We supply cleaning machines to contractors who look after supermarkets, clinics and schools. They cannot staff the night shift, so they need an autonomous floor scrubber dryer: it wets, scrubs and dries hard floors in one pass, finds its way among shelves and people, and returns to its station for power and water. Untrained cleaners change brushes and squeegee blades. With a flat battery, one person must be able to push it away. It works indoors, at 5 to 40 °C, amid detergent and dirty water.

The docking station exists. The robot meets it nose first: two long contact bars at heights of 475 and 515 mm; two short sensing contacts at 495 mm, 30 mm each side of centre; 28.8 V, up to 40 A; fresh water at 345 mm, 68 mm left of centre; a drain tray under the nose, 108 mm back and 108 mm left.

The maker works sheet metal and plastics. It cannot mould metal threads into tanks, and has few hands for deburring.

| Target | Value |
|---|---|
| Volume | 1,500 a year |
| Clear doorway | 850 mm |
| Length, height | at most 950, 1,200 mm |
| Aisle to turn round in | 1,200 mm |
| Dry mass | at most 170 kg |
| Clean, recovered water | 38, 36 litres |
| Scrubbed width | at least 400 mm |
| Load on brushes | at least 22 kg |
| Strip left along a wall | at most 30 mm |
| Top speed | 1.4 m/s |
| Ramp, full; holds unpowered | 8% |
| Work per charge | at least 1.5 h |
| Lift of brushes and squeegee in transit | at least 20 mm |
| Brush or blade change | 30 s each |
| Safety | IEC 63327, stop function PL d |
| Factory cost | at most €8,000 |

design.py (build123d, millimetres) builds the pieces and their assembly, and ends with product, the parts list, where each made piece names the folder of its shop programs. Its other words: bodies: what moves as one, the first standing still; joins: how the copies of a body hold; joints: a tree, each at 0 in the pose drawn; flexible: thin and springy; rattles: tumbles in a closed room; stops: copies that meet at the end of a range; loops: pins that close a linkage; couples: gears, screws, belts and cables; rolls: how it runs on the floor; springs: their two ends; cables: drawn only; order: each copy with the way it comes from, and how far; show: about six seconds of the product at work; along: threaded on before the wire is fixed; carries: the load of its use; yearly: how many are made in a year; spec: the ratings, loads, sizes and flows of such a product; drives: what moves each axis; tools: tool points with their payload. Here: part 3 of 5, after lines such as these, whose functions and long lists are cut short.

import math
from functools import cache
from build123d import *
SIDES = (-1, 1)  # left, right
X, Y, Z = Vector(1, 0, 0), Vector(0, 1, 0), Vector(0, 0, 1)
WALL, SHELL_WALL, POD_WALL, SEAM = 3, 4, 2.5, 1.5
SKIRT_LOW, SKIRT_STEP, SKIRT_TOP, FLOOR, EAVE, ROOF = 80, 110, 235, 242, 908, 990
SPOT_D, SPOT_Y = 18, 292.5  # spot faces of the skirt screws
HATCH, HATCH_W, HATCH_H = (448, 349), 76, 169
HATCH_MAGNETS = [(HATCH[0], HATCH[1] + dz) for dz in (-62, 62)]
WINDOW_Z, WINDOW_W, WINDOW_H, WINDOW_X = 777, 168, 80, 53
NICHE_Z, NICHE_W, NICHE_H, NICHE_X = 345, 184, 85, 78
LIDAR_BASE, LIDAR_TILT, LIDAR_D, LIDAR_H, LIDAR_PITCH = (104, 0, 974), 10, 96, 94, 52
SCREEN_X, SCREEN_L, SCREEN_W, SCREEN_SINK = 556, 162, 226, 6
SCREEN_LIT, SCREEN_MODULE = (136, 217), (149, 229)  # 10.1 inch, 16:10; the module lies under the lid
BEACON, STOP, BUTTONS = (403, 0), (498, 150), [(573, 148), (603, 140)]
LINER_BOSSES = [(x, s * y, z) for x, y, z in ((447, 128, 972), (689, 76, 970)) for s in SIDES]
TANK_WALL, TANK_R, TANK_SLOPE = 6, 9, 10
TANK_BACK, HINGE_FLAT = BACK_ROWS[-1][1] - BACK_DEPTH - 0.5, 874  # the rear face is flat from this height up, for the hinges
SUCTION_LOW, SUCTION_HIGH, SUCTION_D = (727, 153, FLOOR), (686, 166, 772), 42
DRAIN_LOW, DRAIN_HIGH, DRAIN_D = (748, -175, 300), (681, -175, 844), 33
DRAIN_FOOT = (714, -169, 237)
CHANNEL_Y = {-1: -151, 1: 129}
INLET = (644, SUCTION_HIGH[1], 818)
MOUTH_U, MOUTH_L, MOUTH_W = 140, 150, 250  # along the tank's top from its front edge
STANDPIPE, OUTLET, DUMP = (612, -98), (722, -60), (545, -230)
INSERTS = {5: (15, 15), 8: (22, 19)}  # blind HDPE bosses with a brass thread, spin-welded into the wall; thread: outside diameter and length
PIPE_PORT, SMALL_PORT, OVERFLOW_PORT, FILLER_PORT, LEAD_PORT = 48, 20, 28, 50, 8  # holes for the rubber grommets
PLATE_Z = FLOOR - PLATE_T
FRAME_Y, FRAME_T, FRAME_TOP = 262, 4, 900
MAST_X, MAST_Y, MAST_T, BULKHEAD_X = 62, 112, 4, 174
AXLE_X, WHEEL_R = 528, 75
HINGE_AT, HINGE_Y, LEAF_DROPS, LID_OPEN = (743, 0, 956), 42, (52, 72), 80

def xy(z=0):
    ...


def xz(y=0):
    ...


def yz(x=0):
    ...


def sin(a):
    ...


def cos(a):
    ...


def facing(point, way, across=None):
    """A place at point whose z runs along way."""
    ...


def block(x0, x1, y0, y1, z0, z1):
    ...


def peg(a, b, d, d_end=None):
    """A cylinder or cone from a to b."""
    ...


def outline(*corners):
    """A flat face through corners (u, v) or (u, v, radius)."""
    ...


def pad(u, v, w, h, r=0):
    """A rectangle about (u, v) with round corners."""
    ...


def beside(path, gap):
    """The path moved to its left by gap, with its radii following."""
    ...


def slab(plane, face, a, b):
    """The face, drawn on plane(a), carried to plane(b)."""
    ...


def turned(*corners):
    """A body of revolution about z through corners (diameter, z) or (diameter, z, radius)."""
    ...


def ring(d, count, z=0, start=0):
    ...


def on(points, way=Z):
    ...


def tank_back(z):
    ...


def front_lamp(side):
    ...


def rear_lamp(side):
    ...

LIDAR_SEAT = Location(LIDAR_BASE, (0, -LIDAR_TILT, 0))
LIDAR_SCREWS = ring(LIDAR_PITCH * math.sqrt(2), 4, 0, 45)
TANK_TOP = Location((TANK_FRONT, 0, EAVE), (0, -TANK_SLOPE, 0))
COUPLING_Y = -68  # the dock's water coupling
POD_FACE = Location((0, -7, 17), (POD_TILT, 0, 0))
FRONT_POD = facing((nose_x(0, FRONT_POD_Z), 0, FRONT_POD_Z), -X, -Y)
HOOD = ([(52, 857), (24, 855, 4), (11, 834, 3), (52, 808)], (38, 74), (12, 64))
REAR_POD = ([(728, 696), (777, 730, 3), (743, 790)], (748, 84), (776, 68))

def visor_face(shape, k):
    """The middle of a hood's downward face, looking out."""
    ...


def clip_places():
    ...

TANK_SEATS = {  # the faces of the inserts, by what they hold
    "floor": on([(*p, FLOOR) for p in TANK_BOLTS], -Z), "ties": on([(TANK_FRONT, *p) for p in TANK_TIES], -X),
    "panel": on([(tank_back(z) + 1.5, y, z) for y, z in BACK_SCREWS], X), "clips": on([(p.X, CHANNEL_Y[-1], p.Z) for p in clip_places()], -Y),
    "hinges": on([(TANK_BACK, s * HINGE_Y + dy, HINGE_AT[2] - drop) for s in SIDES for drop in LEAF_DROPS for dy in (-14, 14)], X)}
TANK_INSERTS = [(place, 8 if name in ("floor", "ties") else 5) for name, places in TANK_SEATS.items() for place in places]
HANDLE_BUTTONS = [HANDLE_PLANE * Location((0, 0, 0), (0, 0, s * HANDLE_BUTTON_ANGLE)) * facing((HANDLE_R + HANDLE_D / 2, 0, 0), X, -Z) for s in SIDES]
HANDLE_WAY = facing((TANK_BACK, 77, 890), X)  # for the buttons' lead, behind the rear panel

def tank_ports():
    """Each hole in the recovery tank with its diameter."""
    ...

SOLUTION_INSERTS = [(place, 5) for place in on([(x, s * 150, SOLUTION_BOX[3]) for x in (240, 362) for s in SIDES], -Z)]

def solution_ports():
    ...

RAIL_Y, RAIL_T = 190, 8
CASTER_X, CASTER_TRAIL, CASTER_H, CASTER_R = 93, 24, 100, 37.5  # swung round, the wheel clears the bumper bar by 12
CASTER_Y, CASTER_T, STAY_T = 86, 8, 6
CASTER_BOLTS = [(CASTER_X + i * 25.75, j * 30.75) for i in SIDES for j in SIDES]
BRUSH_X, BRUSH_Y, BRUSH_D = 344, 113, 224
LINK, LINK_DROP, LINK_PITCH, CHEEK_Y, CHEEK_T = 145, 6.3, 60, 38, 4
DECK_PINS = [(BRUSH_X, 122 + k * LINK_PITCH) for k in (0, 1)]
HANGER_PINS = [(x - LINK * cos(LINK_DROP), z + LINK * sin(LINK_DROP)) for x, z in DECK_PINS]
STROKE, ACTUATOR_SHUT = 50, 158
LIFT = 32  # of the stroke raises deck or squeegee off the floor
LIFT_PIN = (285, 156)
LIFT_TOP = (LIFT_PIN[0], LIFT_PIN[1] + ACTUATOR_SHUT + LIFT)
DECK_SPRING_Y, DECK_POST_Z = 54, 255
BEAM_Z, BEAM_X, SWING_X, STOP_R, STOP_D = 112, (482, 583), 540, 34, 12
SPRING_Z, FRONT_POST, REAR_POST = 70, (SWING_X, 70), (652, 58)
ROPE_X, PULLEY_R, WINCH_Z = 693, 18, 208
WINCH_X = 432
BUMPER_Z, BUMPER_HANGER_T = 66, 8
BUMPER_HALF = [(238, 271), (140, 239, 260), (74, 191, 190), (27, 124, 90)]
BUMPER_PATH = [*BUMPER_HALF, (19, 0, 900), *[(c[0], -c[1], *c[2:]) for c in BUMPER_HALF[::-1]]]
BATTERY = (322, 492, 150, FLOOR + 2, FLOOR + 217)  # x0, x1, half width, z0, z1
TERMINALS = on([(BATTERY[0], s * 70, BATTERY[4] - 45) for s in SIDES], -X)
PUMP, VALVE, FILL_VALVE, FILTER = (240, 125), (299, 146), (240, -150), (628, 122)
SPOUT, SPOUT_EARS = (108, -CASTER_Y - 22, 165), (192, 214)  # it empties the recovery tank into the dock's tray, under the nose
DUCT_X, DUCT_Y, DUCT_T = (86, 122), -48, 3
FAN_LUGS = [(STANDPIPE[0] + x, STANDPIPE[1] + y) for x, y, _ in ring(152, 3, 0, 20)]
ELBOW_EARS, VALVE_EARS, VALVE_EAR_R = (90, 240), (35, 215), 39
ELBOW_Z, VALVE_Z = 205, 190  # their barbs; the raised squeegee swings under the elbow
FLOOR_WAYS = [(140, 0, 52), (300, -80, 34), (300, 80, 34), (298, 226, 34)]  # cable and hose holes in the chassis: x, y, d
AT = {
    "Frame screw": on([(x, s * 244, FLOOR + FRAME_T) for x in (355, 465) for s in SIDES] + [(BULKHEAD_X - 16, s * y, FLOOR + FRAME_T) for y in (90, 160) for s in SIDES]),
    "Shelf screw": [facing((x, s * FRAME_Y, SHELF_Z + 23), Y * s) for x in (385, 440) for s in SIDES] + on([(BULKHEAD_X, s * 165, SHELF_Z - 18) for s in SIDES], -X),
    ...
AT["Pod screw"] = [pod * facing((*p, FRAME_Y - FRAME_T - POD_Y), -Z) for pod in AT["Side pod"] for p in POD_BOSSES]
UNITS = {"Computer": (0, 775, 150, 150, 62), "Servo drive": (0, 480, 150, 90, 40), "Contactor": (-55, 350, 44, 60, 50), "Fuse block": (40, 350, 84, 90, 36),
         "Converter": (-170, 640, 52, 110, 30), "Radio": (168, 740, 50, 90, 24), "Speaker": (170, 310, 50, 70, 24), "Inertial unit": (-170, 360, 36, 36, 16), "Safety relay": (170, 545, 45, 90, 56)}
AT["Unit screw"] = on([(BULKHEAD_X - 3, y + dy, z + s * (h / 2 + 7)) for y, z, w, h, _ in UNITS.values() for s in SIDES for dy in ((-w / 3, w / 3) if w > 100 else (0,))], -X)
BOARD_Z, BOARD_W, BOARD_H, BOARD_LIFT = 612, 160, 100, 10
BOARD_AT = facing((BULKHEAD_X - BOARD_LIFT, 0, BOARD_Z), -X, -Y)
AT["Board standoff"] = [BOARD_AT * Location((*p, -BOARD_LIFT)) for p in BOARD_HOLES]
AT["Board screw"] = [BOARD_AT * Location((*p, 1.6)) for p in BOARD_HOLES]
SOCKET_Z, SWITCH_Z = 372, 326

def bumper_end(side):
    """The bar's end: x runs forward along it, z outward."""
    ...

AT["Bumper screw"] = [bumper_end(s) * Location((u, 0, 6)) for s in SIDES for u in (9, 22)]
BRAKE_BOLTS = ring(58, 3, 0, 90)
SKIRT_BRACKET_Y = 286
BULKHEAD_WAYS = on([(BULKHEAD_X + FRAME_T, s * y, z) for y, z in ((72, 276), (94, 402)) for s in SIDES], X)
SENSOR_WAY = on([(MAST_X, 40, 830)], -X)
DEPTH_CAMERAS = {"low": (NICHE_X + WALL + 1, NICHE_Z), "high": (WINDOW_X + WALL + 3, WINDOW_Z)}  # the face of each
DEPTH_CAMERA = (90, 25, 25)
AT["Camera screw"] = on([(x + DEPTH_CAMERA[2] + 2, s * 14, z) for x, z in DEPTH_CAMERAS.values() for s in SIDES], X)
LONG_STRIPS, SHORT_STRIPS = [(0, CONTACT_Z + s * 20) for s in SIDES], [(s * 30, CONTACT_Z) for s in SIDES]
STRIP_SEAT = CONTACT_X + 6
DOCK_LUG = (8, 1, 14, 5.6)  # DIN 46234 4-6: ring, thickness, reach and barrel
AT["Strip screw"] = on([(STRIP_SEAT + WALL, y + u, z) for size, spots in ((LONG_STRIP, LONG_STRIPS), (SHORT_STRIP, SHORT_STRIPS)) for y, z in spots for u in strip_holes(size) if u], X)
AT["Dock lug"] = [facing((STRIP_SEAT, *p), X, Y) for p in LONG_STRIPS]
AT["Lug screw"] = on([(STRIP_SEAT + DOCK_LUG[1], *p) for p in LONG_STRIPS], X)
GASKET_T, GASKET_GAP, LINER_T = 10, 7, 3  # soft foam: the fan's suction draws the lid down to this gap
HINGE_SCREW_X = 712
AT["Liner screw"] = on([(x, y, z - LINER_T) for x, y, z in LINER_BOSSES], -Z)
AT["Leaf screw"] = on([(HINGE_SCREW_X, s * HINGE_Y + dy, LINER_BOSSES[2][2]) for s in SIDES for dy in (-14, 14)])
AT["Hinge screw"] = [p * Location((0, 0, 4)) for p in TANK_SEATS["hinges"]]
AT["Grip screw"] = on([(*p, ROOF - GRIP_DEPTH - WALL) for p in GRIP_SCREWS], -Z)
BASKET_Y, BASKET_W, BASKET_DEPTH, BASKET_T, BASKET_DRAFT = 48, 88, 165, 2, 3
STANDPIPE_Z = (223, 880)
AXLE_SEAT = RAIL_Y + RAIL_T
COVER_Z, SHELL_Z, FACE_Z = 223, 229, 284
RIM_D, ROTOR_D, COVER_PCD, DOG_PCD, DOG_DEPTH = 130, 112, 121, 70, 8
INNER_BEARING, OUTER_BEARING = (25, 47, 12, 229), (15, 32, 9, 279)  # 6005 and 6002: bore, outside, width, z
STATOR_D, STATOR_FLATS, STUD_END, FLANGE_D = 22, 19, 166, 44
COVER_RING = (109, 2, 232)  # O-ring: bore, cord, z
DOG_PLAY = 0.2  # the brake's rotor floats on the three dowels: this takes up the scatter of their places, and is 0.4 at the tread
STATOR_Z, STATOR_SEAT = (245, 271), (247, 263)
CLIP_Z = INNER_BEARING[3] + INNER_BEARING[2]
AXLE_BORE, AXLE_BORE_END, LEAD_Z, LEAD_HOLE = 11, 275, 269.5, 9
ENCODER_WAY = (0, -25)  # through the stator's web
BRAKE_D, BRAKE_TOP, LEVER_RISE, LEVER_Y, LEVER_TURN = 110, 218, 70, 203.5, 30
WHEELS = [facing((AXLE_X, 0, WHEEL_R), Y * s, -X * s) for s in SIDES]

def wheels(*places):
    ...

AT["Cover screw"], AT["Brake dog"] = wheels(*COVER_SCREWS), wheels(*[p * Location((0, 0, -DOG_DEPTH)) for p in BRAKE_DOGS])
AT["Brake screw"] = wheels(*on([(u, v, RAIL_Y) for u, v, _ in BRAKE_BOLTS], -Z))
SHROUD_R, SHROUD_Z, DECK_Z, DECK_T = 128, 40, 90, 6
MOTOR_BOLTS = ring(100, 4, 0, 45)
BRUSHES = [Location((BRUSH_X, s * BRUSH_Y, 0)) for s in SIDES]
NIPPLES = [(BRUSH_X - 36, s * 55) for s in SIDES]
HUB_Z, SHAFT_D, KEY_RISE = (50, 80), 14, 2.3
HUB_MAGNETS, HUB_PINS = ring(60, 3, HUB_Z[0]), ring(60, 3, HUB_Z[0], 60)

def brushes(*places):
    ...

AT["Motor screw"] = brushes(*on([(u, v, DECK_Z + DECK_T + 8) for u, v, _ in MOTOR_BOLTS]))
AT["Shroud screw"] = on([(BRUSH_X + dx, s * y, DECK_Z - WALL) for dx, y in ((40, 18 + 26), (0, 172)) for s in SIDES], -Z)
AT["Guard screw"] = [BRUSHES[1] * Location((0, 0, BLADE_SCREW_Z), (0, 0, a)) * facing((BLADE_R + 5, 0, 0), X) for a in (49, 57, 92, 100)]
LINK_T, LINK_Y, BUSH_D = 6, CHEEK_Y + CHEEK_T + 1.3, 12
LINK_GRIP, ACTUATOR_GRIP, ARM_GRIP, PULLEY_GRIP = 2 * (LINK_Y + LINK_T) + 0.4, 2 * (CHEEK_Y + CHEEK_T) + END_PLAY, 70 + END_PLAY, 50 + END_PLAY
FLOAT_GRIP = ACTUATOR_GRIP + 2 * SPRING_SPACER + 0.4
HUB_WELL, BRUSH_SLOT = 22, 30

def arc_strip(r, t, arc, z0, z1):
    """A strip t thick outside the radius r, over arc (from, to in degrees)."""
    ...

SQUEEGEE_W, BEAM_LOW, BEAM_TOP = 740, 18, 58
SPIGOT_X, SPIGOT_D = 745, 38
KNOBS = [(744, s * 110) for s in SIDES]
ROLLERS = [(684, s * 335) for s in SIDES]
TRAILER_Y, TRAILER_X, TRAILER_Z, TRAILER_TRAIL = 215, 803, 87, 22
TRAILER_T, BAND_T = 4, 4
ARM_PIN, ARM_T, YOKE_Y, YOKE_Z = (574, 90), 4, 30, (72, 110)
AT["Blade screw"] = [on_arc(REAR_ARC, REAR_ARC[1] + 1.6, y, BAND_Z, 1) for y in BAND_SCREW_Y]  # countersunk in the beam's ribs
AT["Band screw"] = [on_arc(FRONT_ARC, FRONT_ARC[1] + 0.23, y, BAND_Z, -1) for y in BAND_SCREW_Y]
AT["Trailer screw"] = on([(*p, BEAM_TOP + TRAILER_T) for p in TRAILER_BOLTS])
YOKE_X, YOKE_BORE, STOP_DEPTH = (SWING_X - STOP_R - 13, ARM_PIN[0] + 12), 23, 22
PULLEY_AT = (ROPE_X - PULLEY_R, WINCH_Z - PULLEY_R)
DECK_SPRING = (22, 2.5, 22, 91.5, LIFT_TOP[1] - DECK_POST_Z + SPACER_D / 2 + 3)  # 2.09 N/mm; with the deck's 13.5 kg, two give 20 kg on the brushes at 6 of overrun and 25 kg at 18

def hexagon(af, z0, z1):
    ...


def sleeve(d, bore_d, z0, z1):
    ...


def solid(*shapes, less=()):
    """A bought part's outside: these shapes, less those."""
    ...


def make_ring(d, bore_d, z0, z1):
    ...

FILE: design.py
def make_bush(bore_d, d, flange, length, t):
    return solid(turned((bore_d, -t), (flange, -t), (flange, 0), (d + 0.08, 0), (d + 0.08, length - 0.4), (d - 0.5, length), (bore_d, length)))


def make_bearing_ring(size, inner, step):
    d, outside, width, _ = size
    return make_ring(step, d, 0, width) if inner else make_ring(outside, step + 0.4, 0, width)


def make_insert(size):
    """Its closed end and its weld keep the tank tight; it is drawn as one with the brass in it"""
    d, length = INSERTS[size]
    return solid(turned((size, 0), (d, 0), (d, -length, 2), (0, -length), (0, 4 - length), (size, 4 - length)))


def make_standoff():
    return solid(hexagon(5.5, 0, BOARD_LIFT), peg((0, 0, -5), (0, 0, 1), 3), less=[peg((0, 0, 3), (0, 0, 11), 3)])


def star(d, z0, z1):
    return peg((0, 0, z0), (0, 0, z1), d).cut(*[peg((x, y, z0 - 1), (x, y, z1 + 1), d * 0.3) for x, y, _ in ring(d * 1.08, 6)])


def make_beam_knob():
    return solid(peg((0, 0, -14), (0, 0, 1), 8), peg((0, 0, 0), (0, 0, 22), 18), star(44, 20, 34))


def make_caster_knob():
    return solid(peg((0, 0, 0), (0, 0, 10), 17), star(34, 9, 21), less=[peg((0, 0, -1), (0, 0, 16), 8)])


def make_eye_bolt():
    return solid(peg((0, 0, -9), (0, 0, 1), 6), peg((0, 0, 0), (0, 0, 7), 12), Solid.make_torus(7, 2.2, Plane((0, 0, 13.5), z_dir=Y)))


def make_rope_eye():
    """The rope's swaged terminal, linked through the eye bolt."""
    return solid(Solid.make_torus(4.5, 1.4, Plane((0, 0, 7.9), z_dir=X)), peg((0, 0, 12), (0, 0, 36), 6.5))


def caster_fork(crown, z0, z1, trail, r, half, t, pin):
    legs = outline((-crown * 0.3, z0 + 3), (trail - r * 0.35, r * 0.6, r * 0.25), (trail + r * 0.3, r * 0.6, r * 0.25), (trail + r * 0.38, z0 + 3))
    return solid(peg((0, 0, z0), (0, 0, z1), crown), block(0, trail + r * 0.36, -half - t, half + t, z0, z0 + 3), *[slab(xz, legs, s * half, s * (half + t)) for s in SIDES],
                 peg((trail, -half - t - 1, r), (trail, half + t + 1, r), 8), *[facing((trail, s * (half + t), r), Y * s) * hexagon(r * 0.38, 0, 3) for s in SIDES], less=[peg((0, 0, z0 - 1), (0, 0, z1 + 1), pin + 0.2)])


def caster_wheel(r, width, hub):
    return solid(turned((8.1, -hub), (16, -hub), (16, 2 - width / 2), (1.4 * r, 2 - width / 2), (1.4 * r, -width / 2), (2 * r, -width / 2, 4), (2 * r, width / 2, 4), (1.4 * r, width / 2), (1.4 * r, width / 2 - 2), (16, width / 2 - 2), (16, hub), (8.1, hub)))


def make_caster_plate():
    return solid(slab(xy, pad(0, 0, 67, 77, 7), CASTER_H - 2.5, CASTER_H), turned((0, 82), (20, 82), (20, 84), (12, 84), (12, 93), (50, 93), (50, CASTER_H - 1), (0, CASTER_H - 1)),
                 less=[peg((x - CASTER_X, y, 96), (x - CASTER_X, y, 101), 8.2) for x, y in CASTER_BOLTS])


def make_trailer_stem():
    return solid(turned((0, 51.5), (13, 51.5), (13, 53), (8, 53), (8, 61), (32, 61), (32, 66), (26, 68), (8, 68), (8, TRAILER_Z + 16), (0, TRAILER_Z + 16)))


def make_stator():
    (z0, z1), (hub0, hub1) = STATOR_Z, STATOR_SEAT
    slots = [Location((0, 0, 0), (0, 0, k * 360 / 27)) * block(48.5, 52, -1, 1, z0 - 1, z1 + 1) for k in range(27)]
    seat = peg((0, 0, z0), (0, 0, z1), STATOR_D) & block(-STATOR_FLATS / 2, STATOR_FLATS / 2, -20, 20, z0, z1)
    return solid(turned((0, hub0), (68, hub0), (68, z0 - 5, 2), (96, z0 - 5, 2), (96, z0), (101, z0), (101, z1), (96, z1), (96, z1 + 5, 2), (68, z1 + 5, 2), (68, z1 - 12), (36, z1 - 12), (36, hub1), (0, hub1)),
                 less=[seat, *slots, peg((*ENCODER_WAY, z0), (*ENCODER_WAY, z1), 7)])


def make_brake_body():
    """A sealed unit, centred on the axle's flange. Its friction faces and its air gap, which its maker sets, lie inside."""
    at = lambda z, drop=0: (0, LEVER_RISE - drop, z)
    return solid(sleeve(BRAKE_D, FLANGE_D, AXLE_SEAT, BRAKE_TOP), slab(xy, pad(0, LEVER_RISE - 6, 24, 30, 6), LEVER_Y + 2.7, BRAKE_TOP),
                 peg(at(LEVER_Y - 4), at(LEVER_Y + 3), 8), peg(at(LEVER_Y - 4), at(LEVER_Y - 2.7), 11), peg(at(LEVER_Y - 2.5, 9), at(LEVER_Y + 3, 9), 4),
                 less=[peg((0, 0, 208), (0, 0, 220), 84.2), peg((0, 0, 208), (0, 0, 213.1), 98.2), *[peg((u, v, AXLE_SEAT - 1), (u, v, AXLE_SEAT + 9), 4) for u, v, _ in BRAKE_BOLTS]])


def make_brake_rotor():
    """Captive in the housing, it slides on the wheel's three dowels, so the wheel's lengths don't reach the air gap."""
    return solid(sleeve(84, FLANGE_D + 2, 208.1, COVER_Z - 1), sleeve(98, 80, 208.1, 213), less=[peg((u, v, z), (u, v, z - 8), 6 + DOG_PLAY) for u, v, z in ring(DOG_PCD, 3, COVER_Z)])


def make_brake_lever():
    """Raised, it holds the brake off without power. It turns about y, with a slot for the housing's stop pin."""
    stop = Location((0, -3, 0)) * Solid.revolve(Plane.YZ * pad(3, -9, 6, 4.1), LEVER_TURN, Axis.Y)
    ends = [peg((0, -3, -9), (0, 3, -9), 4.1).rotate(Axis.Y, a) for a in (0, LEVER_TURN)]
    return solid(peg((0, -2.5, 0), (0, 2.5, 0), 28), slab(xz, pad(45, 0, 90, 12), -2.5, 2.5), slab(xz, pad(88, 0, 36, 16, 7), -4, 4), less=[peg((0, -3, 0), (0, 3, 0), 8.1), stop, *ends])


def make_circlip(d, bore_d, t):
    return solid(sleeve(d, bore_d, 0, t), less=[block(0, d, -2, 2, -1, 3)])


def make_gearmotor():
    z = DECK_Z + DECK_T
    return solid(slab(xy, pad(0, 0, 88, 88, 8), z, z + 8), turned((0, DECK_Z), (40, DECK_Z), (40, z + 1), (80, z + 1), (80, 148), (84, 148), (84, 196, 4), (0, 196)),
                 less=[peg((0, 0, 80), (0, 0, 120), 17.1), peg((0, 0, 109.9), (0, 0, 120), 24.2), *[peg((u, v, z - 1), (u, v, z + 9), 6.6) for u, v, _ in MOTOR_BOLTS], peg((0, 0, 195), (0, 0, 197), 56)])


def make_gearmotor_shaft():
    return solid(turned((0, HUB_Z[0] + 0.5), (SHAFT_D, HUB_Z[0] + 0.5), (SHAFT_D, HUB_Z[1]), (17, HUB_Z[1]), (17, 110), (24, 110), (24, 119.9), (0, 119.9)),
                 less=[peg((0, 0, 40), (0, 0, HUB_Z[0] + 14), 5), block(4, 9, -2.5, 2.5, 55, 75)])


def make_key():
    return solid(block(4, 9, -2.5, 2.5, 55, 75))


def make_brush():
    """Its centre hole has a coned mouth, and the hub's pins drop into its curved slots as the hub turns."""
    z = HUB_Z[0]
    slots = [arc_strip(25, 10, (a, a + BRUSH_SLOT), z - 12, z + 1) for a in (60, 180, 300)]
    ends = [peg((u, v, z - 12), (u, v, z + 1), 10) for a in (60, 60 + BRUSH_SLOT) for u, v, _ in ring(60, 3, 0, a)]
    return solid(turned((40, z - 2), (46, z), (BRUSH_D - 6, z), (BRUSH_D - 6, z - 14), (BRUSH_D - 14, z - 14), (BRUSH_D, 0), (90, 0), (100, z - 14), (40, z - 14)),
                 less=[*slots, *ends, *[peg((u, v, -1), (u, v, z + 1), 16) for u, v, _ in ring(136, 8)], sleeve(156, 116, z - 4, z + 1)])


def make_nipple():
    return solid(turned((4, -8), (8, -8), (8, 0), (11, 0), (11, 5), (7, 5), (7, 18), (4, 18)))


def make_actuator_housing():
    return solid(slab(xy, pad(-19, 0, 82, 44, 12), 14, 44), block(-11, 11, -10, 10, 0, 15), peg((0, -10, 0), (0, 10, 0), 22), peg((0, 0, 43), (0, 0, ACTUATOR_SHUT - 18), 33), peg((-38, 0, 43), (-38, 0, 102), 34),
                 less=[peg((0, -11, 0), (0, 11, 0), 10.1), peg((0, 0, 46), (0, 0, 54 + STROKE), 24), peg((0, 0, 50), (0, 0, 200), 20.2), *[peg((x, s * 23, 29), (x, s * 13, 29), 5) for x in (0, -38) for s in SIDES]])


def make_actuator_rod():
    return solid(turned((0, 46), (23.8, 46), (23.8, 54), (20, 54), (20, ACTUATOR_SHUT + 9), (16, ACTUATOR_SHUT + 11), (0, ACTUATOR_SHUT + 11)), less=[peg((0, -11, ACTUATOR_SHUT), (0, 11, ACTUATOR_SHUT), 10.1)])


def make_battery():
    x0, x1, half, z0, z1 = BATTERY
    return solid(slab(xy, pad((x0 + x1) / 2, 0, x1 - x0, 2 * half, 8), z0, z1), *[p * peg((0, 0, -1), (0, 0, 10), 20) for p in TERMINALS])


def make_terminal_boot():
    return solid(turned((19.4, 0), (26, 0), (26, 16, 3), (8, 16), (8, 13), (19.4, 13)))


def make_dock_lug():
    """Its ring lies on z = 0, and its barrel points along x."""
    d, t, reach, barrel = DOCK_LUG
    barrel_from, barrel_to = (reach - 6, 0, barrel / 2), (reach, 0, barrel / 2)
    return solid(peg((0, 0, 0), (0, 0, t), d), block(0, reach - 5, -2.3, 2.3, 0, t), peg(barrel_from, barrel_to, barrel), less=[peg((0, 0, -1), (0, 0, t + 1), 4.3), peg(barrel_from, barrel_to, barrel - 2 * t)])

def make_unit(name):
    y, z, w, h, depth = UNITS[name]
    ears = [p.position for p in AT["Unit screw"] if abs(p.position.Y - y) < w / 2 and abs(abs(p.position.Z - z) - h / 2 - 7) < 0.1]
    fins = [block(BULKHEAD_X - depth - 1, BULKHEAD_X - depth + 8, y + k * 12 - 3, y + k * 12 + 3, z - h, z + h) for k in range(-5, 6)] if w > 100 else []
    return solid(slab(yz, pad(y, z, w, h, 4), BULKHEAD_X - depth, BULKHEAD_X), slab(yz, pad(y, z, w - 12, h + 28, 4), BULKHEAD_X - 3, BULKHEAD_X), less=fins + [peg(p - X, p + X * 4, 4.5) for p in ears])


def make_depth_camera():
    w, h, depth = DEPTH_CAMERA
    return solid(slab(yz, pad(0, 0, w, h, 8), 0, depth), less=[peg((depth + 1, s * 14, 0), (depth - 6, s * 14, 0), 4) for s in SIDES] + [peg((-1, y, 0), (1, y, 0), 10) for y in (-32, -10, 18, 33)])


def make_camera():
    return solid(turned((0, -16), (20, -16), (20, -2.5), (14.9, -2.5), (14.9, 0.5), (11, 0.5), (8, -0.5), (0, 0)))


def make_range_sensor():
    return solid(slab(xy, pad(0, 0, 89.8, 11.8, 3), -13, -0.3))


def make_lidar_base():
    return solid(peg((0, 0, 0), (0, 0, 15), LIDAR_D), less=[peg((x, y, -1), (x, y, 10), 5) for x, y, _ in LIDAR_SCREWS])


def make_panel_part(stem, depth, *head):
    """A panel-mounted part: its threaded stem below z = 0, and its head's corners (diameter, z)."""
    return solid(turned((0, -depth), (stem, -depth), (stem, 0), *head, (0, head[-1][1])))


def make_stop_head():
    return solid(turned((0, 8), (22, 8), (22, 11), (32, 12), (32, 19.5, 3), (0, 19.5)))


def make_beacon_lens():
    return solid(turned((44, 5), (48, 5), (48, 46, 3), (0, 46), (0, 44), (44, 44)))


def make_screen():
    """Its cover glass is bonded under the lid's window, on a land 9 wide or more."""
    z, (l, w) = ROOF - SCREEN_SINK - WALL, SCREEN_MODULE
    return solid(slab(xy, pad(SCREEN_X, 0, l + 8, w + 8, 4), z - 2, z), slab(xy, pad(SCREEN_X, 0, l, w, 2), z - 12, z - 1))


def make_hinge_leaf():
    x = TANK_BACK - HINGE_AT[0]
    return solid(block(x, x + 4, -23, 23, -LEAF_DROPS[1] - 7, -3), peg((0, -23, 0), (0, 23, 0), 5), *[part for s in SIDES for part in (peg((0, s * 11, 0), (0, s * 23, 0), 11), block(x + 1, 0, s * 11, s * 23, -5.5, 0))],
                 less=[peg((x - 1, s * 14, -drop), (x + 5, s * 14, -drop), 5.5) for s in SIDES for drop in LEAF_DROPS])


FLAP_TOP = LINER_BOSSES[2][2] - LINER_T - HINGE_AT[2]


def make_hinge_flap():
    x, top = HINGE_SCREW_X - HINGE_AT[0], FLAP_TOP
    tail = block(TANK_BACK - HINGE_AT[0] + 4, 0, -10.8, 10.8, -10, -4).rotate(Axis.Y, -LID_OPEN)
    return solid(block(x - 8, -7, -23, 23, top - 5, top), peg((0, -10.8, 0), (0, 10.8, 0), 11), block(-8, 0, -10.8, 10.8, 3, top), tail,
                 less=[peg((0, -12, 0), (0, 12, 0), 5.05), *[peg((x, s * 14, 0), (x, s * 14, 12), 5) for s in SIDES]])


def foot_holes(places):
    return [peg((*p, -1), (*p, 5), 5.5) for p in places]


def make_pump():
    return solid(slab(xy, pad(0, 0, 76, 92, 6), 0, 4), block(-16, 16, -30, 30, 3, 20), peg((0, -60, 36), (0, 20, 36), 46), block(-24, 24, 19, 58, 12, 62), *[peg((x, 57, 40), (x, 70, 40), 8) for x in (-16, 2, 16)], less=foot_holes([(i * 30, j * 38) for i in SIDES for j in SIDES]))


def make_valve():
    return solid(slab(xy, pad(0, 0, 26, 76, 6), 0, 4), block(-13, 13, -18, 18, 3, 34), peg((0, 0, 33), (0, 0, 72), 32), peg((0, -24, 22), (0, 24, 22), 8), less=foot_holes([(0, j * 30) for j in SIDES]))


def make_filter():
    """It hangs under the floor, cock to the rear and bowl down."""
    return solid(slab(xy, pad(0, 0, 30, 78, 6), -4, 0), peg((0, 0, -3), (0, 0, -30), 46), peg((0, 0, -29), (0, 0, -94), 42), *[peg((0, s * 10, -22), (-36, s * 10, -22), 8) for s in SIDES], block(20, 34, -4, 4, -44, -12),
                 less=[peg((0, s * 32, -5), (0, s * 32, 1), 5.5) for s in SIDES])


FAN_TOP, EXHAUST = PLATE_Z - 5, (-32, 203)  # y and z of the outlet


def make_fan():
    lugs = [(x - STANDPIPE[0], y - STANDPIPE[1]) for x, y in FAN_LUGS]
    return solid(turned((0, 150), (84, 150, 5), (84, 180), (130, 180, 6), (130, FAN_TOP - 4), (0, FAN_TOP - 4)), peg((0, 0, FAN_TOP - 5), (0, 0, FAN_TOP), 124), peg((0, *EXHAUST), (-100, *EXHAUST), 40),
                 *[peg((*p, FAN_TOP - 4), (*p, FAN_TOP), 18) for p in lugs], *[peg((p[0] * 0.85, p[1] * 0.85, FAN_TOP - 4), (p[0] * 0.85, p[1] * 0.85, FAN_TOP), 18) for p in lugs],
                 less=[peg((0, 0, STANDPIPE_Z[0]), (0, 0, 240), 46), peg((0, 0, 200), (0, 0, 230), 36), peg((0, 0, 185), (0, 0, 220), 122), peg((0, *EXHAUST), (-101, *EXHAUST), 33), *[peg((*p, 220), (*p, 240), 5.5) for p in lugs]])


def make_float_cage():
    top = STANDPIPE_Z[1]
    return solid(peg((0, 0, top - 18), (0, 0, top + 1), 46), slab(xy, pad(0, 28, 52, 108, 26), top, top + 26), peg((0, 56, top - 90), (0, 56, top + 1), 50),
                 less=[peg((0, 0, top - 19), (0, 0, top), 40.1), peg((0, 0, top - 1), (0, 0, top + 5), 36), slab(xy, pad(0, 28, 44, 100, 22), top + 3, top + 23), peg((0, 56, top - 87), (0, 56, top - 1), 45), peg((0, 56, top - 2), (0, 56, top + 4), 32),
                       *[Location((0, 56, 0), (0, 0, a)) * block(-30, 30, -5, 5, top - 80, top - 22) for a in (0, 60, 120)]])


def tank_outlet(ears, z, branch, *more):
    """A fitting under the recovery tank: a spigot into its grommet, two ears, and a barb at z that points along branch."""
    ears, start = [Location((0, 0, 0), (0, 0, a)) for a in ears], Vector(0, 0, z)
    return solid(turned((0, z - 16), (44, z - 16, 4), (44, PLATE_Z), (40, PLATE_Z), (40, FLOOR + 8), (38, FLOOR + 10), (0, FLOOR + 10)), peg(start, start + branch * 46, 26), *more,
                 *[ear * slab(xy, pad(VALVE_EAR_R - 12, 0, 40, 16, 7), PLATE_Z - 4, PLATE_Z) for ear in ears],
                 less=[peg((0, 0, z - 11), (0, 0, 260), 30), peg(start, start + branch * 47, 20), *[ear * peg((VALVE_EAR_R, 0, 220), (VALVE_EAR_R, 0, 240), 5.5) for ear in ears]])


def make_drain_elbow():
    return tank_outlet(ELBOW_EARS, ELBOW_Z, -Y)


def make_drain_valve():
    return tank_outlet(VALVE_EARS, VALVE_Z, -X, block(15, 44, -14, 14, 176, 222))


def make_dump_spout():
    x, y, z = SPOUT
    turn = lambda d: bend((x + 20, y, z - 20), Y, -X, 20, d)
    return solid(turn(26), peg((x + 20, y, z), (x + 44, y, z), 26), peg((x, y, z - 20), (x, y, 95), 26), block(x - 10, x + 10, -CASTER_Y - 4, -CASTER_Y, 120, SPOUT_EARS[1] + 9), block(x - 4, x + 4, y, -CASTER_Y - 1, 120, z - 22),
                 less=[turn(20), peg((x + 20, y, z), (x + 45, y, z), 20), peg((x, y, z - 20), (x, y, 94), 20), *[p * peg((0, 0, 1), (0, 0, -5), 5.5) for p in AT["Spout screw"]]])


def bend(centre, normal, start, r, d):
    """A quarter bend of diameter d about centre, from the direction start."""
    at = Plane(origin=centre, x_dir=start, z_dir=normal)
    return at.location * Solid.revolve(Plane.XZ * Location((r, 0)) * Face(Wire.make_circle(d / 2)), 90, Axis.Z)


SUCTION_WAY = (Vector(SUCTION_HIGH) - Vector(SUCTION_LOW)).normalized()


def make_inlet_elbow():
    x, y, z = INLET
    top, r = Vector(SUCTION_HIGH), 28
    turn = lambda d: bend((top.X - 1 - r, y, z - r), -Y, X, r, d)
    return solid(turn(44), peg(top - SUCTION_WAY * 16, top + SUCTION_WAY * 8, 48), peg((top.X - 1, y, top.Z + 4), (top.X - 1, y, z - r), 44), peg((top.X - 1 - r, y, z), (x + 3, y, z), 44), peg((x + 7, y, z), (x + 3, y, z), 54), peg((x + 4, y, z), (x - 22, y, z), 40),
                 less=[turn(34), peg(top - SUCTION_WAY * 17, top, SUCTION_D - 1), peg((top.X - 1, y, top.Z - 3), (top.X - 1, y, z - r), 34), peg((top.X - 1 - r, y, z), (x - 23, y, z), 34)])


def make_inlet_bend():
    x, y, z = INLET[0] - 22, *INLET[1:]
    turn = lambda d: bend((x, y - 26, z), Z, Y, 26, d)
    return solid(turn(43), peg((x, y, z), (INLET[0] - 10, y, z), 45), peg((x - 26, y - 26, z), (x - 26, BASKET_Y + BASKET_W / 2 + 5, z), 43), less=[turn(34), peg((x, y, z), (INLET[0], y, z), 40.1), peg((x - 26, y - 26, z), (x - 26, BASKET_Y, z), 34)])


SUCTION_L, RIB = 536, 8  # the length that lies in the tank's channel


def make_suction_hose():
    ribs = [(SUCTION_D - 4 * (k % 2), -24 - k * RIB / 2) for k in range(int((SUCTION_L - 24) / RIB * 2) + 1)]
    return solid(turned((34, 0), (SUCTION_D, 0), *ribs, (34, -SUCTION_L)))


HOSE_MOUTH = Vector(SPIGOT_X, 48, BEAM_TOP + 58)


def make_squeegee_elbow():
    z, floor = BEAM_TOP + 28, HOSE_MOUTH - Y * 18
    turn = lambda d: bend((SPIGOT_X, 26, z + 4), -X, -Y, 26, d)
    return solid(turn(44), peg((SPIGOT_X, 0, z - 16), (SPIGOT_X, 0, z + 4), 44), peg(floor - Y * 4, HOSE_MOUTH, 49),
                 less=[turn(32), peg((SPIGOT_X, 0, z - 17), (SPIGOT_X, 0, z), SPIGOT_D - 2.2), peg((SPIGOT_X, 0, z - 1), (SPIGOT_X, 0, z + 4), 32), peg(floor - Y * 4, floor, 32), peg(floor, HOSE_MOUTH, SUCTION_D - 1)])  # the hose's cuff


DRAIN_WAY = (Vector(DRAIN_HIGH) - Vector(DRAIN_LOW)).normalized()


def make_drain_hose():
    top, low = Vector(DRAIN_HIGH) - DRAIN_WAY * 4, Vector(DRAIN_LOW)
    with BuildPart() as hose:
        path = Wire([Edge.make_line(top, low), Edge.make_spline([low, Vector(DRAIN_FOOT)], [-DRAIN_WAY, Vector(-0.5, 0.1, -1)])])
        add(Solid.sweep(facing(top, DRAIN_WAY) * Face(Wire.make_circle(DRAIN_D / 2), [Wire.make_circle(13)]), path))
    return hose.part


def make_drain_cap():
    return solid(turned((0, 0), (38, 0, 2), (38, -36), (42, -38), (42, -74), (DRAIN_D - 1.6, -74), (DRAIN_D - 1.6, -4), (0, -4)))


def make_hose_clip():
    foot = CHANNEL_Y[-1] - DRAIN_LOW[1]
    return solid(sleeve(DRAIN_D + 5, DRAIN_D - 1, -7, 7), block(-9, 9, 14, foot, -7, 7), less=[peg((0, 0, -8), (0, 0, 8), DRAIN_D - 1), block(-14.5, 14.5, -30, 0, -8, 8), peg((0, 0, 0), (0, foot - 4, 0), 10), peg((0, 0, 0), (0, foot + 1, 0), 5.5)])


BARB_LAP, CLAMP_W = 20, 9  # a hose lies this far over its barb, under a clamp of this width
BARBS = [facing((OUTLET[0], OUTLET[1] - 46, ELBOW_Z), -Y, X), facing((DUMP[0] - 46, DUMP[1], VALVE_Z), -X, Z), facing((SPOUT[0] + 44, *SPOUT[1:]), X, -Z)]  # the mouths of drain elbow, drain valve and spout


def make_hose_clamp():
    """Its band stands along z, and its worm lies on the +x side."""
    r = (DRAIN_D - 1) / 2
    worm = facing((r + 5.5, 0, 0), -Y, X)
    return solid(sleeve(2 * r + 1.4, 2 * r, -CLAMP_W / 2, CLAMP_W / 2), block(r - 1, r + 10, -7, 7, -5.5, 5.5), worm * hexagon(7, 6, 13), less=[peg((0, 0, -6), (0, 0, 6), 2 * r)])


def make_safety_edge():
    start = Vector(BUMPER_HALF[0]) + (Vector(BUMPER_HALF[1][:2]) - Vector(BUMPER_HALF[0])).normalized() * 44
    path = [(start.X, start.Y), *BUMPER_PATH[1:-1], (start.X, -start.Y)]
    with BuildPart() as edge:
        add(slab(xy, outline(*beside(path, -2), *beside(path, -19)[::-1]), BUMPER_Z - 9, BUMPER_Z + 9))
        outer = slab(xy, outline(*beside(path, -10), *beside(path, -30)[::-1]), 0, 100)
        fillet([e for e in edge.edges() if outer.is_inside(e @ 0) and outer.is_inside(e @ 1) and abs((e @ 0).Z - (e @ 1).Z) < 1], 8.5)
    return edge.part


def make_edge_cap():
    return solid(slab(xz, outline((0, 2), (43.5, 2), (43.5, 20, 2), (29, 20, 2), (29, 6), (0, 6)), -10, 10), less=[peg((u, 0, 0), (u, 0, 7), 5.5) for u in (9, 22)])


def make_level_switch(length):
    return solid(turned((0, 6), (20, 6), (20, 0), (12, 0), (12, -11), (13, -11), (11.5, -14), (11.5, -16), (8, -16), (8, -19), (11.5, -19), (11.5, -length), (0, -length)))


def make_tank_fitting():
    return solid(turned((4, -14), (11, -14), (13, -11), (12, -11), (12, 0), (20, 0), (20, 3), (6.4, 3), (6.4, 12), (7.2, 12), (6, 18), (4, 18)))


def make_tank_elbow(stem, bore_d):
    """A push-in fitting whose barb points along x."""
    z = bore_d / 2 + 8
    return solid(turned((0, -14), (stem - 1, -14), (stem + 1, -11), (stem, -11), (stem, 0), (stem + 8, 0), (stem + 8, 3), (stem, 3), (stem, z + bore_d / 2 + 3), (0, z + bore_d / 2 + 3)), peg((0, 0, z), (28, 0, z), bore_d + 2.4),
                 less=[peg((0, 0, -15), (0, 0, z + bore_d / 2 + 1), bore_d + 1), peg((0, 0, z), (29, 0, z), bore_d)])


def make_dock_coupling():
    """Its threaded nose stands along z, and its barb points along x."""
    return solid(turned((0, -15), (16, -15), (16, -3), (22, -3), (22, 0), (14, 0), (14, 12), (13, 13), (0, 13)), peg((0, 0, -9), (24, 0, -9), 6.4), less=[peg((0, 0, 14), (0, 0, -12), 6), peg((0, 0, -9), (25, 0, -9), 4)])


def make_plug(length, w, h):
    """A mated pair of in-line plugs, along x."""
    return solid(slab(yz, pad(0, 0, w, h, min(w, h) / 4), -length / 2, length / 2), block(-5, 5, w / 2 - 1, w / 2 + 2, -h / 5, h / 5))


def make_tank_grommet(hole, stem, flange, depth):
    """Its barb springs out behind the tank's wall, and the stem squeezes it in the hole."""
    grip, inside = hole + max(hole * 0.03, 0.8), stem * 0.97 - 0.2
    return solid(turned((inside, flange), (hole + 8, flange), (hole + 8, 0), (grip, 0), (grip, -TANK_WALL - 0.3), (hole + 2.4, -TANK_WALL - 0.3), (hole - 1, -depth), (inside, -depth)))


def make_filler_neck():
    """Its funnel stands higher than the overflow, and leads a spill back into the tank."""
    return solid(turned((42, -10), (49, -10), (52.4, -6.3), (51.5, -6.3), (51.5, 0), (60, 0), (96, 26), (96, 30), (92, 30), (92, 27), (54, 4), (42, 4)))


def make_filler_cap():
    return solid(turned((0, -6), (40, -6), (43.2, -3), (43.2, 4), (50, 4), (50, 7), (0, 7)), star(44, 6, 26))


def make_grommet(hole, t):
    return solid(turned((hole - 4, 2), (hole + 6, 2), (hole + 6, 0), (1.03 * hole, 0), (1.03 * hole, -t), (hole - 4, -t)))


def make_float_ball():
    return solid(Solid.make_sphere(20))


# ---- Where the other copies go
def shifted(places, z):
    return [p * Location((0, 0, z)) for p in places]


def pin_at(point, grip):
    return facing((point[0], -grip / 2, point[1]), Y, Z)


LINK_PLACES = [facing((x, y, z), Y, (cos(LINK_DROP), 0, -sin(LINK_DROP))) for x, z in HANGER_PINS for y in (-LINK_Y - LINK_T, LINK_Y)]
ACTUATORS = [facing((LIFT_TOP[0], 0, LIFT_TOP[1]), -Z, X), facing((WINCH_X, 0, WINCH_Z), X, Z)]
TRAILERS = [Location((TRAILER_X, s * TRAILER_Y, 0)) for s in SIDES]
LAMPS = [front_lamp(s) for s in SIDES] + [rear_lamp(s) for s in SIDES]
HINGES = [Location((HINGE_AT[0], s * HINGE_Y, HINGE_AT[2])) for s in SIDES]
SPRING_ENDS = [[Vector(x, s * y, SPRING_Z) for x, y in (FRONT_POST, REAR_POST)] for s in SIDES]
SPRING_ENDS = [(a - (b - a).normalized() * 3, b + (b - a).normalized() * 3) for a, b in SPRING_ENDS]
DECK_SPRING_ENDS = [[Vector(LIFT_TOP[0], s * DECK_SPRING_Y, DECK_POST_Z - 3 + h) for h in (0, DECK_SPRING[-1])] for s in SIDES]
SMALL_PORTS = [place for place, d in tank_ports() + solution_ports() if d == SMALL_PORT]  # two level switches, the outlet, the full switch, the dock's inlet
LID_PLUG, HANDLE_PLUG, WHEEL_PLUG = (655, 0, 972), (742.5, 30, 845), (422, 164, 196)
LAMP_PLUGS = [(100, 72, 760), (tank_back(300) + 6, -26, 300)]
HATCH_FITTINGS = on([(HATCH[0], FRAME_Y, z) for z in (SOCKET_Z, SWITCH_Z)], Y)
AT.update({
    "Rail": [Location((0, y, 0)) for y in (-RAIL_Y - RAIL_T, RAIL_Y)],
    **dict.fromkeys(("Hanger", "Deck cheek"), [Location((0, y, 0)) for y in (-CHEEK_Y - CHEEK_T, CHEEK_Y)]),
    "Skirt bracket": [Location((0, y, 0)) for y in (-SKIRT_BRACKET_Y, SKIRT_BRACKET_Y - 4)],
    "Bumper hanger": [bumper_end(-1) * Location((0, 0, -2), (180, 0, 0)), bumper_end(1) * Location((0, 0, -2 - BUMPER_HANGER_T))],
    "Bumper stay": [Location((0, y, 0)) for y in (-CASTER_Y - STAY_T, CASTER_Y)],
    "Battery pad": on([(407, s * 120, BATTERY[4]) for s in SIDES]),
    "Edge cap": [bumper_end(s) for s in SIDES],
    "Skirt spacer": shifted(AT["Skirt screw"], SKIRT_BRACKET_Y - SPOT_Y),
    "Rear bar nut": [p * Location((0, 0, -5.8), (180, 0, 0)) for p in AT["Rear bar screw"]],
    "Insert": [p for p, size in TANK_INSERTS + SOLUTION_INSERTS if size == 5], "Large insert": [p for p, size in TANK_INSERTS if size == 8],
    "Tank screw": shifted(AT["Tank washer"], 2), "Tie screw": shifted(AT["Tie washer"], 2), "Solution screw": shifted(AT["Solution washer"], 2), "Terminal boot": TERMINALS,
    "Camera": [pod * POD_FACE for pod in AT["Side pod"] + [FRONT_POD]],
    "Range sensor": [visor_face(HOOD, 2), visor_face(REAR_POD, 0)],
    "Depth camera": [Location((x, 0, z)) for x, z in DEPTH_CAMERAS.values()],
    "Window": [facing((WINDOW_X, 0, WINDOW_Z), -X, Y)],
    "Long contact": [facing((STRIP_SEAT, *p), -X, Y) for p in LONG_STRIPS],
    "Short contact": [facing((STRIP_SEAT, *p), -X, Y) for p in SHORT_STRIPS],
    "Front lens": LAMPS[:2], "Rear lens": LAMPS[2:], "Lamp board": shifted(LAMPS, -6.6),
    "Control board": [BOARD_AT],
    "Harness grommet": on([(*FLOOR_WAYS[0][:2], PLATE_Z)], -Z), "Floor grommet": on([(x, y, PLATE_Z) for x, y, _ in FLOOR_WAYS[1:]], -Z),
    "Bulkhead grommet": BULKHEAD_WAYS, "Mast grommet": SENSOR_WAY,
    "Hatch magnet": on([(x, FRAME_Y, z) for x, z in HATCH_MAGNETS], Y),
    "Charge socket": HATCH_FITTINGS[:1], "Main switch": HATCH_FITTINGS[1:],
    "Panel nut": shifted(HATCH_FITTINGS, -FRAME_T - 5),
    "Lid nut": on([(*p, ROOF - WALL - 5) for p in (BEACON, STOP)]),
    "Button": on([(*p, ROOF) for p in BUTTONS]), "Button nut": on([(*p, ROOF - WALL - 3) for p in BUTTONS]),
    "Handle button": HANDLE_BUTTONS, "Handle grommet": [HANDLE_WAY],
    "Lid plug": [Location(LID_PLUG)], "Wheel plug": on([(WHEEL_PLUG[0], s * WHEEL_PLUG[1], WHEEL_PLUG[2]) for s in SIDES], X), "Lead plug": [facing(p, X, Z) for p in (HANDLE_PLUG, *LAMP_PLUGS)],
    "Lid gasket": [TANK_TOP * Location((MOUTH_U, 0, GASKET_GAP - GASKET_T))], "Debris basket": [TANK_TOP * Location((MOUTH_U, 0, 0))],
    "Hinge leaf": HINGES, "Hinge flap": HINGES,
    "Standpipe": [Location((*STANDPIPE, STANDPIPE_Z[0]))], "Float ball": [Location((STANDPIPE[0], STANDPIPE[1] + 56, STANDPIPE_Z[1] - 67))],
    "Fan mount": on([(*p, FAN_TOP) for p in FAN_LUGS]), "Muffler": [facing((STANDPIPE[0] - 80, STANDPIPE[1] + EXHAUST[0], EXHAUST[1]), -X)],
    "Drain valve": [Location((*DUMP, 0))], "Drain elbow": [Location((*OUTLET, 0))], "Pipe grommet": [place for place, d in tank_ports() if d == PIPE_PORT], "Port grommet": SMALL_PORTS,
    "Level switch": shifted(SMALL_PORTS[:2], 2), "Tank fitting": shifted(SMALL_PORTS[2:3], 2), "Full switch": shifted(SMALL_PORTS[3:4], 2), "Fill elbow": shifted(SMALL_PORTS[4:], 2),
    **dict.fromkeys(("Filler neck", "Filler cap"), [solution_ports()[0][0]]), "Overflow grommet": [solution_ports()[1][0]], "Overflow elbow": shifted([solution_ports()[1][0]], 2),
    "Dock coupling": [facing((DUCT_X[0] + DUCT_T, COUPLING_Y, NICHE_Z), -X, -Z)], "Coupling nut": on([(DUCT_X[0], COUPLING_Y, NICHE_Z)], -X),
    "Pump": [Location((*PUMP, FLOOR))], "Solenoid valve": [Location((*p, FLOOR)) for p in (VALVE, FILL_VALVE)], "Filter": [Location((*FILTER, PLATE_Z))],
    "Suction hose": [facing(SUCTION_HIGH, SUCTION_WAY)], "Drain cap": [facing(DRAIN_HIGH, DRAIN_WAY)],
    "Hose clip": [facing(p, DRAIN_WAY, Y.cross(DRAIN_WAY)) for p in clip_places()], "Clip screw": shifted(TANK_SEATS["clips"], 4), "Hose clamp": shifted(BARBS, -BARB_LAP / 2),
    "Caster wheel": [facing((CASTER_X + CASTER_TRAIL, 0, CASTER_R), Y)],
    "Axle washer": wheels(Location((0, 0, RAIL_Y - 3))), "Axle nut": wheels(Location((0, 0, RAIL_Y - 21))), "Cover ring": wheels(Location((0, 0, COVER_RING[2]))),
    **dict.fromkeys(("Shaft circlip", "Bore circlip"), wheels(Location((0, 0, CLIP_Z + 0.05), (0, 0, 90)))), "Brake lever": [Location((AXLE_X, s * LEVER_Y, WHEEL_R + LEVER_RISE)) for s in SIDES],
    "Cable seal": wheels(facing((0, 0, STUD_END), -Z)), "Lead sleeve": wheels(facing((0, 4, LEAD_Z), Y)),
    "Lift link": LINK_PLACES,
    "Link bush": [facing((x, s * LINK_Y, z), Y * s) for k in (0, 1) for s in SIDES for x, z in (HANGER_PINS[k], DECK_PINS[k])],
    "Link pin": [pin_at(p, LINK_GRIP) for p in HANGER_PINS + DECK_PINS], "Float pin": [pin_at(LIFT_TOP, FLOAT_GRIP)], "Actuator pin": [pin_at(LIFT_PIN, ACTUATOR_GRIP)],
    "Spring spacer": [facing((LIFT_TOP[0], s * ACTUATOR_GRIP / 2, LIFT_TOP[1]), Y * s) for s in SIDES], "Deck spring": on([a for a, _ in DECK_SPRING_ENDS]),
    "Arm pin": [pin_at(ARM_PIN, ARM_GRIP)], "Pulley pin": [pin_at(PULLEY_AT, PULLEY_GRIP)], "Pulley": [pin_at(PULLEY_AT, 0)],
    "Actuator spacer": [facing((x, s * 10.4, z), Y * s) for x, z in (LIFT_TOP, LIFT_PIN) for s in SIDES],
    "Actuator": ACTUATORS, "Actuator rod": shifted(ACTUATORS, LIFT),
    "Hub magnet": brushes(*on(HUB_MAGNETS)), "Drive pin": brushes(*on([(u, v, z - 10) for u, v, z in HUB_PINS])),
    "Hub washer": brushes(Location((0, 0, HUB_Z[0] - 1.2))), "Hub screw": brushes(facing((0, 0, HUB_Z[0] - 1.2), -Z)),
    "Nipple": on([(*p, DECK_Z + DECK_T) for p in NIPPLES]),
    "Guard nut": [p * Location((0, 0, -8.7), (180, 0, 0)) for p in AT["Guard screw"]],
    "Swing post": [Location((SWING_X, 0, 0))], "Swing nut": [Location((SWING_X, 0, BEAM_Z + 5))],
    "Yoke bush": [facing((SWING_X, 0, YOKE_Z[0]), Z), facing((SWING_X, 0, YOKE_Z[1]), -Z)], "Stop pin": [Location((SWING_X - STOP_R, 0, YOKE_Z[1] - STOP_DEPTH))],
    "Front anchor": on([(FRONT_POST[0], s * FRONT_POST[1], SPRING_Z - 7) for s in SIDES], -Z), "Rear anchor": on([(REAR_POST[0], s * REAR_POST[1], SPRING_Z + 7) for s in SIDES]),
    "Anchor nut": on([(FRONT_POST[0], s * FRONT_POST[1], BEAM_Z + 5) for s in SIDES]) + on([(REAR_POST[0], s * REAR_POST[1], BEAM_TOP) for s in SIDES] + [(ROPE_X, 0, BEAM_TOP)], -Z)
    + [facing((LIFT_TOP[0], s * CHEEK_Y, DECK_POST_Z), -Y * s) for s in SIDES],
    "Rope eye": [Location((ROPE_X, 0, BEAM_TOP + ARM_T + 13.5))],
    "Centring spring": [facing(a, b - a) for a, b in SPRING_ENDS],
    "Eye bolt": [Location((ROPE_X, 0, BEAM_TOP + ARM_T))], "Beam knob": on([(*p, BEAM_TOP + ARM_T) for p in KNOBS]),
    "Trailer bracket": [Location((0, s * TRAILER_Y, 0)) for s in SIDES], "Trailer stem": TRAILERS, "Trailer fork": TRAILERS,
    "Trailer wheel": [p * facing((TRAILER_TRAIL, 0, 25), Y) for p in TRAILERS], "Trailer nut": shifted(TRAILERS, TRAILER_Z - 6.8), "Trailer knob": shifted(TRAILERS, TRAILER_Z + TRAILER_T),
    "Tip roller": on([(*p, BEAM_TOP + 2) for p in ROLLERS]), "Roller sleeve": on([(*p, BEAM_TOP) for p in ROLLERS]), "Roller washer": on([(*p, BEAM_TOP) for p in ROLLERS]), "Roller screw": on([(*p, BEAM_TOP + 21) for p in ROLLERS]),
})
AT["Clip"] = [p * Location((0, 0, grip + 0.02), (0, 0, 180)) for name, grip in (("Link pin", LINK_GRIP), ("Float pin", FLOAT_GRIP), ("Actuator pin", ACTUATOR_GRIP), ("Arm pin", ARM_GRIP), ("Pulley pin", PULLEY_GRIP)) for p in AT[name]]

for names, places in ((("Wheel axle", "Wheel shell", "Wheel cover", "Tyre", "Stator", "Magnet ring", "Encoder", "Encoder ring", "Shaft seal", "Brake", "Brake rotor"), WHEELS),
                      (("Bearing inner", "Bearing outer"), shifted(WHEELS, INNER_BEARING[3])), (("Nose bearing inner", "Nose bearing outer"), shifted(WHEELS, OUTER_BEARING[3])),
                      (("Gearmotor", "Gearmotor shaft", "Key", "Brush hub", "Brush"), BRUSHES), (("Lidar base", "Lidar window", "Lidar cap"), [LIDAR_SEAT]),
                      (("Caster plate", "Caster fork"), [Location((CASTER_X, 0, 0))]), (("Fan", "Fan gasket", "Float cage"), [Location((*STANDPIPE, 0))]),
                      (("Beacon base", "Beacon lens"), on([(*BEACON, ROOF)])), (("Stop button", "Stop head"), on([(*STOP, ROOF)]))):
    AT.update(dict.fromkeys(names, places))


def placed(name, part):
    """A copy at each of the piece's places; a piece with none is drawn where it stands."""
    return [place * part for place in AT.get(name, [Location()])]


# ---- Aids for the lists in product
def every(*names):
    """All copies of these pieces; a name that ends in its number is one copy."""
    return [copy for name in names for copy in ([name] if name[-1].isdigit() else [f"{name}-{k + 1}" for k in range(len(AT.get(name, [0])))])]


def share(k, *names, of=2):
    """The copies of these pieces that belong to the k-th of several like units."""
    return [copy for name in names for all_ in [every(name)] for copy in all_[k * len(all_) // of:(k + 1) * len(all_) // of]]


def listed(v):
    return [round(c, 4) for c in Vector(v)]


def thread(d, pitch, a, b, male=False):
    return {"male": male, "d": d, "pitch": pitch, "from": list(a), "to": list(b)}


def put(copies, way=None, travel=60):
    return {"put": every(*copies) if isinstance(copies, list) else every(copies), **({"from": listed(way), "travel": travel} if way is not None else {})}


def lead_in(copies, *moves):
    return {**put(copies), "path": [listed(m) for m in moves]}


def axial(*names, travel=30, way=1):
    """Steps that bring copies in along their own z, those of one direction together."""
    steps = {}
    for copy in every(*names):
        name, _, k = copy.rpartition("-")
        steps.setdefault((name, *listed(Plane(AT[name][int(k) - 1]).z_dir * way)), []).append(copy)
    return [put(copies, key[1:], travel) for key, copies in steps.items()]


def built(name, steps, *moves):
    """A group that is put together aside, and the step that brings it in."""
    return [{"group": name, "steps": steps}, {"put": ["@" + name], "path": [listed(m) for m in moves]}]


def pairs(how, first, second):
    first, second = every(*first), every(*second)
    return [[a, second[k * len(second) // len(first)], how] for k, a in enumerate(first)]


def hinge(name, base, at, axis, **more):
    return {"name": name, "type": "hinge", "on": base, "moves": name, "at": listed(at), "axis": listed(axis), **more}


def wheel_steps(k):
    out, name = Y * SIDES[k], ("left", "right")[k]
    mine = lambda *names: share(k, *names)
    return built(name + " wheel unit", [
        put(mine("Wheel axle")),
        *built(name + " cover", [put(mine("Wheel cover")), put(mine("Cover ring"), out, 20), put(mine("Bearing inner", "Bearing outer"), out, 20), put(mine("Bore circlip"), out, 10), put(mine("Encoder ring"), out, 20),
                                 put(mine("Shaft seal"), -out, 20), put(mine("Brake dog"), -out, 20)], out * 80),
        put(mine("Shaft circlip"), out, 50), *built(name + " stator", [put(mine("Stator")), put(mine("Encoder"), -out, 20)], out * 60), *axial(*mine("Lead sleeve"), travel=15),
        *built(name + " rotor", [put(mine("Wheel shell")), put(mine("Nose bearing inner", "Nose bearing outer"), -out, 70), put(mine("Magnet ring"), -out), put(mine("Tyre"), out, 70)], out * 80),
        put(mine("Cover screw"), -out, 25), put(mine("Brake", "Brake rotor", "Brake lever"), -out)], out * 150) + [
        put(mine("Brake screw"), -out, 40), put(mine("Axle washer"), -out, 25), put(mine("Axle nut"), -out, 25), put(mine("Cable seal"), -out, 20), put(mine("Wheel plug"), -Z, 40)]


def link_steps(k):
    out = Y * SIDES[k % 2]
    return built(f"link {k + 1}", [put(f"Lift link-{k + 1}"), put(share(k, "Link bush", of=4), -out, 15)], out * 40)


def hub_steps(k):
    return built(f"hub {k + 1}", [put(share(k, "Brush hub")), put(share(k, "Hub magnet"), -Z, 15), put(share(k, "Drive pin"), -Z, 20)], -Z * 80)


def lamp_steps(k):
    inward = -Plane(LAMPS[k]).z_dir
    return [put(every("Front lens", "Rear lens")[k], inward, 20), put(f"Lamp board-{k + 1}", inward, 20)]


def frame_steps(k):
    out, name = Y * SIDES[k], ("Left", "Right")[k]
    fittings = [*axial("Charge socket", "Main switch", travel=40), put("Panel nut", -out, 40)] if k else []
    return built(name + " side", [put(name + " frame"), *built(name + " camera", [put(share(k, "Side pod")), *axial(f"Camera-{k + 1}", way=-1)], out * 40), put(share(k, "Pod screw"), -out, 20), *fittings], out * 100)


def trailer_steps(k):
    return [put(share(k, "Trailer bracket"), Z), *built(f"trailer {k + 1}", [put(share(k, "Trailer stem", "Trailer fork", "Trailer wheel")), put(share(k, "Trailer nut"), Z, 30)], -Z * 60)]


TANK_UP = Plane(TANK_TOP).z_dir
TANK_INSERT_COPIES, SOLUTION_INSERT_COPIES = every("Large insert") + every("Insert")[:-len(SOLUTION_INSERTS)], every("Insert")[-len(SOLUTION_INSERTS):]
